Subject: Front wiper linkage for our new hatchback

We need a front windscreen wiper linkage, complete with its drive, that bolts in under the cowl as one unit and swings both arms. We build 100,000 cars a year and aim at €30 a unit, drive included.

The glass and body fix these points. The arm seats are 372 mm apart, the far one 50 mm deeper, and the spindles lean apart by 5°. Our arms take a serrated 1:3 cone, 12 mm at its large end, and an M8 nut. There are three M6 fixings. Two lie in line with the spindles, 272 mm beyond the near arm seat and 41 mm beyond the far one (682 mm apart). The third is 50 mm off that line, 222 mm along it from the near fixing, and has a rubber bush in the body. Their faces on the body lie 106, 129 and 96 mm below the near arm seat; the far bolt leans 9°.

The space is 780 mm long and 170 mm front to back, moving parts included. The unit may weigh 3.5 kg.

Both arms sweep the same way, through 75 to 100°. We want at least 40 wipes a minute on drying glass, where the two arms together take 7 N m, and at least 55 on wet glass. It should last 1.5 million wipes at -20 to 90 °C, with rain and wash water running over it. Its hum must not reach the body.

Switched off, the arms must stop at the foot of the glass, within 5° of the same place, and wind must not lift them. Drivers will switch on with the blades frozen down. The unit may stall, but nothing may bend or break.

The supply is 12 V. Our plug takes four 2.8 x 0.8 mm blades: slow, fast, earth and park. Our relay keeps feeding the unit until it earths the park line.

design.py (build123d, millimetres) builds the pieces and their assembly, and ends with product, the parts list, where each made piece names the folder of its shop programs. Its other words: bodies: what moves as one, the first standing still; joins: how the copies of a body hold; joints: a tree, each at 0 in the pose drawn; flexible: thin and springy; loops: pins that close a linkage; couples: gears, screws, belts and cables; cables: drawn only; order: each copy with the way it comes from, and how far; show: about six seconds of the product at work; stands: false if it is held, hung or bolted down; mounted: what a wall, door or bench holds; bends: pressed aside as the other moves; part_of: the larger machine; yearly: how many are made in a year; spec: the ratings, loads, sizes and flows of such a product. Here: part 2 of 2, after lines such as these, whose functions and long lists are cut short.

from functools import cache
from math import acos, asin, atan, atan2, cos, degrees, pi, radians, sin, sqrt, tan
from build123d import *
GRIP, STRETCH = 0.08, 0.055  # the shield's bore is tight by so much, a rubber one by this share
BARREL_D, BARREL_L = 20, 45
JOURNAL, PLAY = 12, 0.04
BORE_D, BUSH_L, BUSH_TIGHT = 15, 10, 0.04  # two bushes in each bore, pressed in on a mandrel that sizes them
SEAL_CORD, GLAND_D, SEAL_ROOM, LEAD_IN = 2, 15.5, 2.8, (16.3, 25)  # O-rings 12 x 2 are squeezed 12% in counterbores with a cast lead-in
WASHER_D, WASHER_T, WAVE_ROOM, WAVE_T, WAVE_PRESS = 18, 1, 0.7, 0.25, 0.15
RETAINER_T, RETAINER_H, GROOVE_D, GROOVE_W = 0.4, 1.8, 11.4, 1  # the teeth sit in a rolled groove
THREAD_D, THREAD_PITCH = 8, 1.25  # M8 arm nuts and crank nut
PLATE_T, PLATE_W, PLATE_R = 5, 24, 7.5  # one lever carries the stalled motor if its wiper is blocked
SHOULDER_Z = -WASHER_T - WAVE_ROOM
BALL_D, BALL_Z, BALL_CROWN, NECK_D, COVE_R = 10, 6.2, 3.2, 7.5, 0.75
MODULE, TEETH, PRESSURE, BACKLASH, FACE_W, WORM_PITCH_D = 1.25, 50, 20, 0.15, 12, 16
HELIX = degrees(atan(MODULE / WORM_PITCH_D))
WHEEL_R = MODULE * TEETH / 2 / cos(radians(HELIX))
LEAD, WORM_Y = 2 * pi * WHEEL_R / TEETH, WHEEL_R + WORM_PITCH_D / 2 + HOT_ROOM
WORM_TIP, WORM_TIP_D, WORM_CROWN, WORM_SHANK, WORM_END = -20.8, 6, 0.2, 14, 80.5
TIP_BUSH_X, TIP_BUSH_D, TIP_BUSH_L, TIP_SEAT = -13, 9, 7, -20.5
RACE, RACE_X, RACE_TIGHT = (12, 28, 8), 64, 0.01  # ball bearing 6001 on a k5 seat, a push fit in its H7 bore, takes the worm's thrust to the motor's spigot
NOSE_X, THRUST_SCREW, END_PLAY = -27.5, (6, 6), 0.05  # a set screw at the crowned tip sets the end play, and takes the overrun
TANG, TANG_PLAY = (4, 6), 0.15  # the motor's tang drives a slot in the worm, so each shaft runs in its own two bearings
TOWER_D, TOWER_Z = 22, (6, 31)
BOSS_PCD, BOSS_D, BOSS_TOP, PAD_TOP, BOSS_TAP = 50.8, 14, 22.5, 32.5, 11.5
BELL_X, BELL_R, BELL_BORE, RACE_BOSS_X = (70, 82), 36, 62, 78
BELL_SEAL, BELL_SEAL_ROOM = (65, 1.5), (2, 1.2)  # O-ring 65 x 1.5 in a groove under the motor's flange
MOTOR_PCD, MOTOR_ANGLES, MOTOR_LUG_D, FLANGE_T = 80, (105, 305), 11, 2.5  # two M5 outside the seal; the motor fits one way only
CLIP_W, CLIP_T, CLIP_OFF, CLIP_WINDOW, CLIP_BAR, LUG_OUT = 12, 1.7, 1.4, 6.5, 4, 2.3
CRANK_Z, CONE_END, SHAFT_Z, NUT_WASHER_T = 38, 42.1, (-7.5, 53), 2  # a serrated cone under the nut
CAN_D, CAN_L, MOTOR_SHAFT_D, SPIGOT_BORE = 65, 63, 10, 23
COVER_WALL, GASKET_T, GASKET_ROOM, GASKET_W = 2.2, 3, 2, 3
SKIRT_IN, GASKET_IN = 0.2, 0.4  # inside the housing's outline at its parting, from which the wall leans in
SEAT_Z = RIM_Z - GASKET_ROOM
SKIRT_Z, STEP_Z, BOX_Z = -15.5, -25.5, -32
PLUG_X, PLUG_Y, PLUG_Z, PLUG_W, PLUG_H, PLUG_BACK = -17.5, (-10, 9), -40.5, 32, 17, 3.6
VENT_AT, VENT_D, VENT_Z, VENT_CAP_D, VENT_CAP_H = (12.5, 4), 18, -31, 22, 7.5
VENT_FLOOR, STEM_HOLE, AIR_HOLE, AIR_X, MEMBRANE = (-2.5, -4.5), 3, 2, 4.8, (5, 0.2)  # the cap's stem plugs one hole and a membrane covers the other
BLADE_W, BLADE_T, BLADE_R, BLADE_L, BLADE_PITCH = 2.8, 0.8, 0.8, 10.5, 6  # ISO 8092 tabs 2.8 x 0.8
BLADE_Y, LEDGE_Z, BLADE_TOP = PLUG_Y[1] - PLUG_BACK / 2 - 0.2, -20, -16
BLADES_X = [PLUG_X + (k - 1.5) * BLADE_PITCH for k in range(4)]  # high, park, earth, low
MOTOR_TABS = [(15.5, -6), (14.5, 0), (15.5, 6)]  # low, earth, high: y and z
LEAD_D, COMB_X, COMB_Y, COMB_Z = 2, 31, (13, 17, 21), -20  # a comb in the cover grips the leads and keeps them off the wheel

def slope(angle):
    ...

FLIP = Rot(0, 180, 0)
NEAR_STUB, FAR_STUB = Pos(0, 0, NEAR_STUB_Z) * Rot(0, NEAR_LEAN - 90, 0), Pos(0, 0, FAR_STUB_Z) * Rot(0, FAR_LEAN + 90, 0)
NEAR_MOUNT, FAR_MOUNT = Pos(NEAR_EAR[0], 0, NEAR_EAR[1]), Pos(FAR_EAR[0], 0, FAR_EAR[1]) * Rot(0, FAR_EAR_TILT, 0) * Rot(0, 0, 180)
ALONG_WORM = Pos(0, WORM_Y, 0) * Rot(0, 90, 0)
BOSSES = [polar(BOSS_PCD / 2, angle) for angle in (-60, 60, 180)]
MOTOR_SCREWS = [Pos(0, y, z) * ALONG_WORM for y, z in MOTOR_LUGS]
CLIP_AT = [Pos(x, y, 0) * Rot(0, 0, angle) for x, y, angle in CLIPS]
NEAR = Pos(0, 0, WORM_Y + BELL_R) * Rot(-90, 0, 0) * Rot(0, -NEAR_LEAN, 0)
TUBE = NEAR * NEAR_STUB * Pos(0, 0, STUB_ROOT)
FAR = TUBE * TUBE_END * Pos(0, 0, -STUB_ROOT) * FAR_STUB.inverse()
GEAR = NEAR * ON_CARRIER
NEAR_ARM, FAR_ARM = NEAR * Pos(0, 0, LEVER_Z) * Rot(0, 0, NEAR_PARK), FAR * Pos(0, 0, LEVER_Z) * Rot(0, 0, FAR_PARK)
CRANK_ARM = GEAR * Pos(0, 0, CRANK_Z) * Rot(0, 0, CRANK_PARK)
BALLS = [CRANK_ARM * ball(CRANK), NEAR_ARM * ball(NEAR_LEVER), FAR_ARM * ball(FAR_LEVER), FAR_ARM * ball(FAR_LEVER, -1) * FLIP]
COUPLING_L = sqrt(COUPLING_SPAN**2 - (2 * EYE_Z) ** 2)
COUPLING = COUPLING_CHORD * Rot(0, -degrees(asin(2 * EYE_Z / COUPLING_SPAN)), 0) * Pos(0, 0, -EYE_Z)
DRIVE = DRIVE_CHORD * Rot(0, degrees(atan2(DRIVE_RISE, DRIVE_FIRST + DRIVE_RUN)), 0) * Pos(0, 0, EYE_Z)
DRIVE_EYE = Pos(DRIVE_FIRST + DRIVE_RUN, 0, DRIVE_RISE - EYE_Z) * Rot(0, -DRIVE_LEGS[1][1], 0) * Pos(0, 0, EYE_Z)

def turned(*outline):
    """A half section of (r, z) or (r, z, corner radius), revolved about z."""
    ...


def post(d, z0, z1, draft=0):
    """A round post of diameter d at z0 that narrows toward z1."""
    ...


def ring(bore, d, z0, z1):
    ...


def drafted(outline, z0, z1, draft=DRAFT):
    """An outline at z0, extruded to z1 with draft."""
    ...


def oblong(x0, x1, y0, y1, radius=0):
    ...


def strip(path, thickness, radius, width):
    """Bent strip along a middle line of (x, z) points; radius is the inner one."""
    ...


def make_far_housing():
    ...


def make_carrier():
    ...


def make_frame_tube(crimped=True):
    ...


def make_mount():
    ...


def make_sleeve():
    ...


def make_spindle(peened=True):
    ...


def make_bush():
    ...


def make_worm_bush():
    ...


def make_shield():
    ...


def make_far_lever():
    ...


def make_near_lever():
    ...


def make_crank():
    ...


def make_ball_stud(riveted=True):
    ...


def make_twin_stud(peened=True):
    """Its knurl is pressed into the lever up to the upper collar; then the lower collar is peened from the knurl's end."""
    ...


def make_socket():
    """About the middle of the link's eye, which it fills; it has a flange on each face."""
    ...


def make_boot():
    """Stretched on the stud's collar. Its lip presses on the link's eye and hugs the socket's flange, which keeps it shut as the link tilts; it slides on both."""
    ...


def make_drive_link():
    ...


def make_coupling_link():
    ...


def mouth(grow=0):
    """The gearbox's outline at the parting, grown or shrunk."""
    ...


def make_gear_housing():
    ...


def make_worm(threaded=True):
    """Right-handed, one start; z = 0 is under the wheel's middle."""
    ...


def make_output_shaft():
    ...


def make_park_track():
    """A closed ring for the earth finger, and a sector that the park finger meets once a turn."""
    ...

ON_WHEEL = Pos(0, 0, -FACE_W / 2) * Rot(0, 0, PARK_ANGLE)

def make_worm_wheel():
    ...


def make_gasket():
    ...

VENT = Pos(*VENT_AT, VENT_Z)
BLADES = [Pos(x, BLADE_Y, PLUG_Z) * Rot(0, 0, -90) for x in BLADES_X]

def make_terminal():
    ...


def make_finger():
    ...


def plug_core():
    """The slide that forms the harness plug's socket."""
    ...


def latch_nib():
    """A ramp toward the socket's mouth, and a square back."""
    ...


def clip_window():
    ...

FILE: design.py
def make_cover():
    w, under, left, right = COVER_WALL, SEAT_Z - COVER_WALL, PLUG_X - PLUG_W / 2, PLUG_X + PLUG_W / 2
    with BuildPart() as plug:
        add(drafted(oblong(left, right, *PLUG_Y), under, PLUG_Z - PLUG_H / 2, 0.7))
        fillet(plug.faces().sort_by(Axis.Z)[0].edges().filter_by(Axis.Y), 4)
    with BuildPart() as part:
        add(drafted(mouth(w + 0.2), SKIRT_Z, under))
        add(drafted(mouth(-1), under, STEP_Z, 8))
        add(drafted(oblong(left + 0.5, -12, -32, 0, 3), under, BOX_Z, 1))
        add(plug.part)
        add(latch_nib())
        add(Pos(VENT_AT) * turned((0, under), (VENT_CAP_D / 2 + 1.5, under), (VENT_CAP_D / 2 + 1.2, VENT_Z, 0.8), (VENT_D / 2, VENT_Z), (VENT_D / 2 - 0.1, VENT_Z + VENT_FLOOR[1], 0.5), (0, VENT_Z + VENT_FLOOR[1])))
        with BuildPart(mode=Mode.PRIVATE) as clip:
            for z in (under, CLIP_BAR):
                add(drafted(oblong(CLIP_OFF, CLIP_OFF + CLIP_T + 0.3, -CLIP_W / 2 - 0.3, CLIP_W / 2 + 0.3), SKIRT_Z, z, 0.7))
        with Locations(CLIP_AT):
            add(clip.part)
            add(clip_window(), mode=Mode.SUBTRACT)
        with BuildPart(mode=Mode.SUBTRACT):  # the room inside
            add(drafted(mouth(-SKIRT_IN), SKIRT_Z, SEAT_Z))
            add(drafted(mouth(-GASKET_IN - GASKET_W), SEAT_Z, STEP_Z + w, 8))
            add(drafted(oblong(left + 0.5 + w, -12 - w, -32 + w, 0, 1), SEAT_Z, BOX_Z + w, 1))
            add(drafted(oblong(left + w + 0.2, right - w, PLUG_Y[0] + w, PLUG_Y[1] - PLUG_BACK, 1), SEAT_Z, BOX_Z + 0.2, 1))
            add(Pos(VENT_AT) * turned((0, SEAT_Z), (VENT_CAP_D / 2 + 1.5 - w, SEAT_Z), (VENT_CAP_D / 2 + 1.2 - w, VENT_Z + w), (VENT_D / 2 - w, VENT_Z + w),
                                      (VENT_D / 2 - w - 0.2, VENT_Z + VENT_FLOOR[0]), (0, VENT_Z + VENT_FLOOR[0])))
        add(drafted(oblong(BLADES_X[0] - 2.8, BLADES_X[3] + 2.8, PLUG_Y[1] - PLUG_BACK + 0.1, PLUG_Y[1]), STEP_Z + w - 0.5, LEDGE_Z, 1))
        add(drafted(oblong(COMB_X - 0.7, COMB_X + 0.7, COMB_Y[0] - 3, COMB_Y[2] + 3), STEP_Z + w - 0.5, COMB_Z + 3, 1))
        with Locations([(COMB_X, y) for y in COMB_Y]):
            add(drafted(oblong(-2, 2, -0.48 * LEAD_D, 0.48 * LEAD_D), COMB_Z + 3, COMB_Z - LEAD_D, 1), mode=Mode.SUBTRACT)
        add(plug_core(), mode=Mode.SUBTRACT)
        for x, d in ((0, STEM_HOLE), (AIR_X, AIR_HOLE)):
            add(VENT * Pos(x, 0) * post(d, *VENT_FLOOR, 1), mode=Mode.SUBTRACT)
        with Locations(BLADES):
            add(make_terminal(), mode=Mode.SUBTRACT)
    return part.part


def make_vent_cap():
    """A barbed stem holds it; air passes under the lid and out through the slots."""
    r, bore, stem, lid = VENT_CAP_D / 2, VENT_D / 2 + 0.2, STEM_HOLE * (1 + STRETCH) / 2, 1.8 - VENT_CAP_H
    with BuildPart() as part:
        add(turned((0, -VENT_CAP_H), (r, -VENT_CAP_H, 0.6), (r - 0.15, 0), (bore + 0.1, 0), (bore, lid, 0.5), (stem, lid, 0.5),
                   (stem, VENT_FLOOR[0]), (stem + 0.5, VENT_FLOOR[0]), (stem - 0.5, 0), (0, 0)))
        with PolarLocations(0, 4, 45):
            add(drafted(oblong(bore - 1, r + 1, -2.5, 2.5), 0, lid + 0.6, 3), mode=Mode.SUBTRACT)
    return part.part


# ---- Bought parts

def make_motor():
    """About its own axis, with z as the gearbox's x. The spigot centres it in the bearing's bore, and backs the outer ring."""
    face, r, bore, spigot, nose = BELL_X[1], CAN_D / 2, MOTOR_SHAFT_D / 2 + 0.03, (RACE[1] - PLAY) / 2, RACE_X + RACE[2]
    with BuildPart() as part:
        add(turned((bore, face), (SPIGOT_BORE / 2, face), (SPIGOT_BORE / 2, nose), (spigot, nose, 0.5), (spigot, face), (BELL_R - 0.5, face), (BELL_R - 0.5, face + FLANGE_T),
                   (r, face + FLANGE_T, 1), (r, face + CAN_L, 11), (0, face + CAN_L), (0, face + CAN_L - 8), (bore, face + CAN_L - 8)))
        with BuildSketch(Plane.XY.offset(face)):
            for angle in MOTOR_ANGLES:
                with PolarLocations(MOTOR_PCD / 2, 1, 90 + angle):
                    Circle(MOTOR_LUG_D / 2)
                    Polygon((-9, -11), (2.6, -4.8), (2.6, 4.8), (-9, 11), align=None)
                    Circle(2.75, mode=Mode.SUBTRACT)
        extrude(amount=FLANGE_T)
        with Locations([(-z, y - WORM_Y, face - 3) for y, z in MOTOR_TABS]):
            Box(BLADE_T, BLADE_W, 6)
    return part.part


def make_motor_shaft():
    with BuildPart() as part:
        add(post(MOTOR_SHAFT_D, WORM_END - TANG[1], BELL_X[1] + CAN_L - 8.1))
        with BuildSketch(Plane.XY.offset(WORM_END + 0.7)):
            with GridLocations(0, TANG[0] + MOTOR_SHAFT_D, 1, 2):
                Rectangle(MOTOR_SHAFT_D, MOTOR_SHAFT_D)
        extrude(amount=-2 * TANG[1], mode=Mode.SUBTRACT)
    return part.part


def make_retainer():
    r, grip = WASHER_D / 2, GROOVE_D / 2
    with BuildPart() as part:
        add(turned((r, 0), (r, RETAINER_T), (r - 1.2, RETAINER_T), (grip, RETAINER_H), (grip, RETAINER_H - RETAINER_T - 0.1), (r - 1.4, 0)))
        with PolarLocations(grip, 6):
            Box(3.6, 1.5, 3 * RETAINER_H, mode=Mode.SUBTRACT)
    return part.part


def make_wave_washer():
    """Its crests press on the spindle's shoulder and on the flat washer."""
    low, high = WAVE_T / 2 - WAVE_PRESS, WAVE_ROOM - WAVE_T / 2 + WAVE_PRESS
    with BuildPart() as part:
        add(strip([(k * WASHER_D / 4, high if k % 2 else low) for k in range(-3, 4)], WAVE_T, 6, 2 * WASHER_D))
        add(ring(JOURNAL + 0.4, WASHER_D, -1, 2), mode=Mode.INTERSECT)
    return part.part


def make_o_ring(bore=JOURNAL, cord=SEAL_CORD):
    with BuildPart() as part:
        Torus((bore + cord) / 2, cord / 2)
    return part.part


def make_nut():
    with BuildPart() as part:
        with BuildSketch():
            RegularPolygon(6.5, 6, major_radius=False)
        extrude(amount=6.8)
        add(turned((THREAD_D / 2, 0), (6.5, 0), (7.6, 0.8), (7.6, 6), (6.5, 6.8), (THREAD_D / 2, 6.8)), mode=Mode.INTERSECT)
    return part.part


def screw(head, d, length, key, key_top):
    with BuildPart() as part:
        add(turned((0, -length), (d / 2 - 0.6, -length), (d / 2, 0.6 - length), *head, (0, key_top)))
        with BuildSketch(Plane.XY.offset(key_top)):
            RegularPolygon(key / 2, 6, major_radius=False)
        extrude(amount=-2, mode=Mode.SUBTRACT)
    return part.part


if __name__ == "__main__":
    spindle, pivot_bush, shield, stud, socket, boot = make_spindle(), make_bush(), make_shield(), make_ball_stud(), make_socket(), make_boot()

    mount, sleeve, terminal, finger, retainer, o_ring = make_mount(), make_sleeve(), make_terminal(), make_finger(), make_retainer(), make_o_ring()
    washer, wave_washer = ring(JOURNAL + 0.1, WASHER_D, 0, WASHER_T), make_wave_washer()
    gearbox_screw = screw([(3, 0), (5.25, 0), (5.25, 0.5), (4.2, 2), (2.5, 3.3)], 6, 20, 4, 3.3)
    motor_screw = screw([(2.5, 0), (4.75, 0), (4.75, 0.4), (3.9, 1.6), (2, 2.75)], 5, 12, 3, 2.75)
    thrust_screw = screw([(THRUST_SCREW[0] / 2, 0)], *THRUST_SCREW, 3, 0)
    up = lambda z: Pos(0, 0, z)
    pivots, mounts, seats = (FAR, NEAR), (FAR * FAR_MOUNT, NEAR * NEAR_MOUNT), [place * up(-BALL_Z) for place in BALLS]
    bore_ends = [FAR * up(BARREL_L), NEAR * up(BARREL_L), GEAR * up(TOWER_Z[1])]
    bush_seats = [*[p * up(z) for p in pivots for z in (SEAL_ROOM, BARREL_L - SEAL_ROOM - BUSH_L)], GEAR * up(TOWER_Z[0]), GEAR * up(TOWER_Z[1] - SEAL_ROOM - BUSH_L)]
    assembly = Compound(children=[
        NEAR * make_carrier(),  # Motor carrier-1
        TUBE * make_frame_tube(),  # Frame tube-1
        FAR * make_far_housing(),  # Far housing-1
        *[p * mount for p in mounts],  # Mount
        *[p * sleeve for p in mounts],  # Mount sleeve
        *[p * pivot_bush for p in bush_seats],  # Bush
        *[p * up(-SEAL_ROOM / 2) * o_ring for p in (*bore_ends, FAR * FLIP, NEAR * FLIP)],  # O-ring
        *[p * washer for p in (*bore_ends, FAR * up(-WASHER_T), NEAR * up(-WASHER_T))],  # Washer
        *[p * up(SHOULDER_Z) * wave_washer for p in pivots],  # Wave washer
        *[p * up(WASHER_T) * retainer for p in bore_ends],  # Retainer
        *[p * spindle for p in pivots],  # Spindle
        FAR_ARM * make_far_lever(),  # Far lever-1
        NEAR_ARM * make_near_lever(),  # Near lever-1
        *[p * shield for p in (FAR_ARM * Rot(0, 0, -35), NEAR_ARM)],  # Water shield
        *[p * stud for p in seats[:2]],  # Ball stud
        seats[2] * make_twin_stud(),  # Twin stud-1
        *[p * boot for p in seats],  # Boot
        DRIVE * make_drive_link(),  # Drive link-1
        COUPLING * make_coupling_link(),  # Coupling link-1
        *[p * socket for p in (DRIVE * DRIVE_EYE, COUPLING * Pos(COUPLING_L, 0, 0), DRIVE, COUPLING * FLIP)],  # Socket
        CRANK_ARM * make_crank(),  # Crank-1
        CRANK_ARM * up(PLATE_T) * ring(8.4, WASHER_D, 0, NUT_WASHER_T),  # Crank washer-1
        CRANK_ARM * up(PLATE_T + NUT_WASHER_T) * make_nut(),  # Crank nut, thread lock-1
        GEAR * make_gear_housing(),  # Gear housing-1
        *[GEAR * Pos(x, y, PAD_TOP) * gearbox_screw for x, y in BOSSES],  # Gearbox screw, thread lock
        GEAR * ALONG_WORM * up(BELL_X[1] - BELL_SEAL_ROOM[1] / 2) * make_o_ring(*BELL_SEAL),  # Motor seal-1
        GEAR * ALONG_WORM * make_motor(),  # Motor-1
        GEAR * ALONG_WORM * Rot(0, 0, 90) * make_motor_shaft(),  # Motor shaft-1
        *[GEAR * p * up(BELL_X[1] + FLANGE_T) * motor_screw for p in MOTOR_SCREWS],  # Motor screw, thread lock
        GEAR * ALONG_WORM * Rot(0, 0, 90) * make_worm(),  # Worm-1
        GEAR * ALONG_WORM * up(RACE_X) * ring(RACE[0], 17.1, 0, RACE[2]),  # Worm bearing inner ring-1
        GEAR * ALONG_WORM * up(RACE_X) * ring(17.7, RACE[1], 0, RACE[2]),  # Worm bearing outer ring-1
        GEAR * ALONG_WORM * up(WORM_TIP - END_PLAY - THRUST_SCREW[1]) * FLIP * thrust_screw,  # Thrust screw, thread lock-1
        GEAR * ALONG_WORM * up(TIP_BUSH_X - TIP_BUSH_L) * make_worm_bush(),  # Worm bush-1
        GEAR * make_output_shaft(),  # Output shaft-1
        GEAR * make_worm_wheel(),  # Worm wheel-1
        GEAR * ON_WHEEL * make_park_track(),  # Park track-1
        GEAR * up(SEAT_Z) * make_gasket(),  # Gasket-1
        GEAR * make_cover(),  # Cover-1
        *[GEAR * p * terminal for p in BLADES],  # Terminal
        *[GEAR * p * up(LEDGE_Z - PLUG_Z) * finger for p in BLADES[1:3]],  # Contact finger
        GEAR * VENT * Pos(AIR_X, 0, VENT_FLOOR[1]) * post(MEMBRANE[0], 0, -MEMBRANE[1]),  # Vent membrane-1
        GEAR * VENT * make_vent_cap(),  # Vent cap-1
    ])


def at(frame, *point):
    return list((frame * Pos(*point or (0, 0, 0))).position)


def way(frame, x=0, y=0, z=1):
    return list((frame * Pos(x, y, z)).position - frame.position)


def made(name, material, finish, **more):
    return {name: {"folder": name.lower().replace(" ", "_"), "material": material, "finish": finish, **more}}


def put(copies, frame=None, side=1, travel=60, **more):
    return {"put": copies.split(", ") if isinstance(copies, str) else copies, **({"from": way(frame, z=side), "travel": travel} if frame else {}), **more}


def locked(name, count):
    return [f"{name}, thread lock-{k + 1}" for k in range(count)]


def thread(z0, z1):
    return [{"male": True, "d": THREAD_D, "pitch": THREAD_PITCH, "from": [0, 0, z0], "to": [0, 0, z1]}]


def lead(tab, blade, colour):
    """A motor lead, through the duct and the comb to its terminal."""
    y, z = MOTOR_TABS[tab]
    stops = [((BELL_X[1] - 6, y, z), (-1, 0, 0)), ((52, 13 + 2.5 * tab, -6.5), (-1, 0, -0.4)), *[((x, COMB_Y[tab], COMB_Z), (-1, 0, 0)) for x in (COMB_X, 5)],
             ((BLADES_X[blade], BLADE_Y, BLADE_TOP - 1), (0, -1, 0))]
    return {"d": LEAD_D, "finish": colour + " plastic", "through": [["frame", at(GEAR, *p), way(GEAR, *d)] for p, d in stops]}


def pivot_steps(k, frame, lever, stud, boots):
    return {"group": f"pivot {k}", "steps": [
        put(lever), put(stud, frame), *[put(copy, frame, side) for copy, side in boots], put(f"Spindle-{k}", frame), put(f"Water shield-{k}", frame, -1),
        put(f"Wave washer-{k}", frame), put(f"Washer-{k + 3}", frame), put(f"O-ring-{k + 3}", frame)]}


MOTOR = "permanent-magnet DC motor 12 V 40 W, two speeds 2250 and 3250 rpm, 1.2 N m stalled, 10 mm shaft with a tang, with suppression chokes and thermal protector"
WORM = GEAR * ALONG_WORM
product = {
    "name": "Car windscreen wiper module",
    "yearly": 100000,
    "pieces": {
        **made("Motor carrier", "aluminium A380", "aluminium"), **made("Far housing", "aluminium A380", "aluminium"), **made("Gear housing", "aluminium A380", "aluminium"),
        **made("Frame tube", "mild steel S235", "zinc steel", set=True),
        **made("Mount", "rubber EPDM", "black rubber"), **made("Mount sleeve", "cold-heading steel C10C", "zinc steel"),
        **made("Bush", "sintered bronze", "bronze"), **made("Worm bush", "sintered bronze", "bronze"),
        **made("Spindle", "bolt steel 23MnB4", "blackened steel", set=True), **made("Water shield", "PP", "black plastic"),  # spindles and output shaft are plated all over in black zinc-nickel
        **made("Far lever", "structural steel S355", "zinc steel"), **made("Near lever", "high-strength steel S700MC", "zinc steel"), **made("Crank", "structural steel S355", "zinc steel"),
        **made("Ball stud", "cold-heading steel C10C", "zinc steel", set=True), **made("Twin stud", "cold-heading steel C10C", "zinc steel", set=True),
        **made("Drive link", "structural steel S355", "zinc steel"), **made("Coupling link", "structural steel S355", "zinc steel"),
        **made("Socket", "acetal (POM)", "#3a3a3c plastic"), **made("Boot", "rubber CR", "black rubber"),
        **made("Worm", "steel C45", "steel"), **made("Worm wheel", "PA6-GF30", "#ece6d2 plastic"),
        **made("Output shaft", "steel C45", "blackened steel", threads=thread(SHAFT_Z[1], CONE_END + 1.7)),
        **made("Park track", "brass C260", "brass"), **made("Terminal", "brass C260", "tin"), **made("Contact finger", "phosphor bronze", "bronze", flexible=True),
        **made("Cover", "PBT-GF30", "#232427 plastic"), **made("Vent cap", "TPE", "#2c2d30 plastic"), **made("Gasket", "foam", "black rubber"),
        "Motor": {"bought": MOTOR, "finish": "black paint", "material": "steel", "grams": 780},
        "Motor shaft": {"bought": MOTOR, "finish": "steel", "material": "steel", "grams": 40},
        "Worm bearing inner ring": {"bought": "BEARING 6001"}, "Worm bearing outer ring": {"bought": "BEARING 6001"},
        "Retainer": {"bought": "toothed push-on retainer for a 12 mm shaft", "finish": "blackened steel", "material": "stainless spring steel 301", "flexible": True},
        "Washer": {"bought": "shim washer DIN 988 12 x 18 x 1", "finish": "blackened steel", "material": "stainless steel 304"},
        "Wave washer": {"bought": "wave spring washer 12.4 x 18 x 0.25, 1.4 mm free, 60 N at 0.7 mm", "finish": "stainless steel", "material": "stainless spring steel 301", "flexible": True},
        "O-ring": {"bought": "ORING 12x2", "material": "rubber NBR"}, "Motor seal": {"bought": "ORING 65x1.5", "material": "rubber NBR"},
        "Vent membrane": {"bought": "vent membrane, PTFE on a self-adhesive polyester ring 5 x 2", "finish": "white plastic", "material": "PET"},
        "Crank washer": {"bought": "conical spring washer DIN 6796 8.4 x 18 x 2, pressed flat", "finish": "zinc steel", "material": "spring steel"},
        "Crank nut, thread lock": {"bought": "ISO4032 M8"},
        "Gearbox screw, thread lock": {"bought": "ISO7380 M6x20", "finish": "zinc steel"},
        "Motor screw, thread lock": {"bought": "ISO7380 M5x12", "finish": "zinc steel"},
        "Thrust screw, thread lock": {"bought": "ISO4026 M6x6", "finish": "zinc steel"},  # the lock also seals its thread
    },
    "bodies": {
        "frame": ["Motor carrier-1"],
        "rotor": ["Motor shaft-1", "Worm-1", "Worm bearing inner ring-1"],
        "crank": ["Output shaft-1", "Worm wheel-1", "Park track-1", "Retainer-3", "Crank-1", "Crank washer-1", "Crank nut, thread lock-1", "Ball stud-1", "Boot-1"],
        "drive link": ["Drive link-1", "Socket-1", "Socket-3"],
        "far pivot": ["Spindle-1", "Far lever-1", "Twin stud-1", "Boot-3", "Boot-4", "Water shield-1", "Wave washer-1", "Retainer-1"],
        "coupling link": ["Coupling link-1", "Socket-2", "Socket-4"],
        "near pivot": ["Spindle-2", "Near lever-1", "Ball stud-2", "Boot-2", "Water shield-2", "Wave washer-2", "Retainer-2"],
    },
    "joins": [
        ["Frame tube-1", "Motor carrier-1", "crimp"], ["Frame tube-1", "Far housing-1", "crimp"],
        *[[f"Mount-{k}", ear, "snap"] for k, ear in ((1, "Far housing-1"), (2, "Motor carrier-1"))],  # the waist is squeezed in through the ear's gap
        *[[f"Bush-{k + 1}", ("Far housing-1", "Motor carrier-1", "Gear housing-1")[k // 2], "press"] for k in range(6)],
        *[[f"{a}-{k}", f"{b}-{k}", "press"] for k in (1, 2) for a, b in (("Mount sleeve", "Mount"), ("Water shield", "Spindle"))],  # the rubber is stretched on its sleeve
        *[[f"Spindle-{k}", lever, how] for k, lever in ((1, "Far lever-1"), (2, "Near lever-1")) for how in ("press", "stake")],
        *[[f"Retainer-{k + 1}", shaft_copy, "snap"] for k, shaft_copy in enumerate(("Spindle-1", "Spindle-2", "Output shaft-1"))],
        ["Ball stud-1", "Crank-1", "stake"], ["Ball stud-2", "Near lever-1", "stake"], ["Twin stud-1", "Far lever-1", "press"], ["Twin stud-1", "Far lever-1", "stake"],
        *[[f"Boot-{k + 1}", stud_copy, "press"] for k, stud_copy in enumerate(("Ball stud-1", "Ball stud-2", "Twin stud-1", "Twin stud-1"))],  # stretched on the collar
        *[[f"Socket-{k + 1}", ("Drive link-1", "Coupling link-1")[k % 2], "overmould"] for k in range(4)],
        ["Worm bearing inner ring-1", "Worm-1", "press"], ["Worm bush-1", "Gear housing-1", "press"],
        ["Worm wheel-1", "Output shaft-1", "overmould"], ["Worm wheel-1", "Park track-1", "overmould"],
        *[["Cover-1", f"Terminal-{k + 1}", "overmould"] for k in range(4)],
        ["Contact finger-1", "Terminal-2", "solder"], ["Contact finger-2", "Terminal-3", "solder"],
        ["Cover-1", "Gear housing-1", "snap"], ["Vent cap-1", "Cover-1", "snap"], ["Vent membrane-1", "Cover-1", "glue"],
    ],
    "joints": [
        {"name": "motor", "type": "hinge", "on": "frame", "moves": "rotor", "at": at(WORM, 0, 0, RACE_X + RACE[2] / 2), "axis": way(WORM)},
        {"name": "crank", "type": "hinge", "on": "frame", "moves": "crank", "at": at(GEAR, 0, 0, TOWER_Z[0] + BUSH_L), "axis": way(GEAR)},
        {"name": "far wiper", "type": "hinge", "on": "frame", "moves": "far pivot", "at": at(FAR, 0, 0, BARREL_L / 2), "axis": way(FAR), "range": [-89.6, 0.1]},  # the crank's dead centres end both sweeps
        {"name": "near wiper", "type": "hinge", "on": "frame", "moves": "near pivot", "at": at(NEAR, 0, 0, BARREL_L / 2), "axis": way(NEAR), "range": [-85, 0.1]},
        {"name": "drive ball", "type": "ball", "on": "far pivot", "moves": "drive link", "at": at(BALLS[2]), "axis": way(BALLS[2])},
        {"name": "coupling ball", "type": "ball", "on": "far pivot", "moves": "coupling link", "at": at(BALLS[3]), "axis": way(BALLS[3])},
    ],
    "loops": [{"type": "ball", "between": ["drive link", "crank"], "at": at(BALLS[0]), "axis": way(BALLS[0])},
              {"type": "ball", "between": ["coupling link", "near pivot"], "at": at(BALLS[1]), "axis": way(BALLS[1])}],
    "couples": [{"follows": "crank", "drive": "motor", "ratio": 1 / TEETH, "between": ["Worm wheel-1", "Worm-1"]}],
    "bends": [[f"Boot-{k + 1}", ("Drive link-1", "Coupling link-1")[k % 2]] for k in range(4)],  # each eye presses its boot's lip aside as it tilts
    "cables": [lead(0, 3, "red"), lead(1, 2, "black"), lead(2, 0, "green")],  # soldered at both ends, with a loop of slack before the comb
    "order": [  # gears and sockets are greased, and the motor is run to park before the crank goes on
        {"group": "wheel", "steps": [put("Output shaft-1, Park track-1"), put("Worm wheel-1", GEAR, -1)]},
        {"group": "worm", "steps": [put("Worm-1"), put("Worm bearing inner ring-1, Worm bearing outer ring-1", WORM)]},
        {"group": "cover", "steps": [put("Terminal-1, Terminal-2, Terminal-3, Terminal-4"), put("Cover-1", GEAR, -1), put("Contact finger-1, Contact finger-2", GEAR),
                                     put("Gasket-1", GEAR), put("Vent membrane-1", GEAR, -1), put("Vent cap-1", GEAR, -1)]},
        {"group": "gearbox", "steps": [
            put("Gear housing-1"), put("Bush-5", GEAR, -1), put("Bush-6", GEAR), put("Worm bush-1", WORM, travel=130), put("@worm", WORM, travel=130),
            put("Motor seal-1", WORM), put("Motor-1, Motor shaft-1", WORM), put(locked("Motor screw", 2), WORM, travel=80), put(locked("Thrust screw", 1), WORM, -1),
            put("@wheel", GEAR, -1, 90, lead=2 * pi * WHEEL_R / slope(HELIX), at=at(GEAR)),
            put("O-ring-3", GEAR), put("Washer-3", GEAR), put("Retainer-3", GEAR), put("@cover", GEAR, -1)]},
        pivot_steps(1, FAR, "Far lever-1", "Twin stud-1", [("Boot-3", 1), ("Boot-4", -1)]),
        pivot_steps(2, NEAR, "Near lever-1", "Ball stud-2", [("Boot-2", 1)]),
        {"group": "crank", "steps": [put("Crank-1"), put("Ball stud-1", GEAR), put("Boot-1", GEAR)]},
        {"group": "drive link", "steps": [put("Drive link-1"), put("Socket-1, Socket-3", DRIVE)]},
        {"group": "coupling link", "steps": [put("Coupling link-1"), put("Socket-2, Socket-4", COUPLING)]},
        put("Motor carrier-1"), put("Frame tube-1", TUBE), put("Far housing-1", FAR * FAR_STUB, -1),
        *[step for k, frame, ear in ((1, FAR, FAR_MOUNT), (2, NEAR, NEAR_MOUNT)) for step in (
            put(f"Bush-{2 * k - 1}", frame, -1), put(f"Bush-{2 * k}", frame), put(f"@pivot {k}", frame, -1, 80), put(f"O-ring-{k}", frame), put(f"Washer-{k}", frame),
            put(f"Retainer-{k}", frame), put(f"Mount-{k}", frame * ear * Rot(0, 90, 0), travel=30), put(f"Mount sleeve-{k}", frame * ear, -1))],
        put("@gearbox", GEAR, -1, 80), put(locked("Gearbox screw", 3), GEAR),
        put("@crank", GEAR), put("Crank washer-1", GEAR), put(locked("Crank nut", 1), GEAR), put("@drive link", DRIVE),
        put("@coupling link", COUPLING * Rot(90, 0, 0), turn={"at": at(COUPLING, COUPLING_L / 2, 0, 0), "axis": way(COUPLING, 0, -1, 0), "angle": 3}),  # one end is snapped on, then the other
    ],
    "show": [{"move": {"motor": 4 * 360 * TEETH}, "seconds": 5.3, "steady": True}],
    "spec": {"volts": 12, "watts": 42, "grams": 3000, "size": [705, None, None], "use": "vehicle, outdoor", "celsius": [-20, 90],
             "work": [{"drive": "crank", "by": "motor", "out": "far wiper", "travel": 89, "newtons": 8000, "rated": 30000}],  # there and back in each turn of the crank
             "loads": [{"joint": "crank", "newton_metres": 30}],
             "mates": [["Spindle-1", "M8"], ["Spindle-2", "M8"], ["Gear housing-1", "PCD 50.8"]]},
    "stands": False, "mounted": ["Mount sleeve-1", "Mount sleeve-2"], "part_of": "car",  # the third bolt, through the carrier's boss, holds it against rolling
}
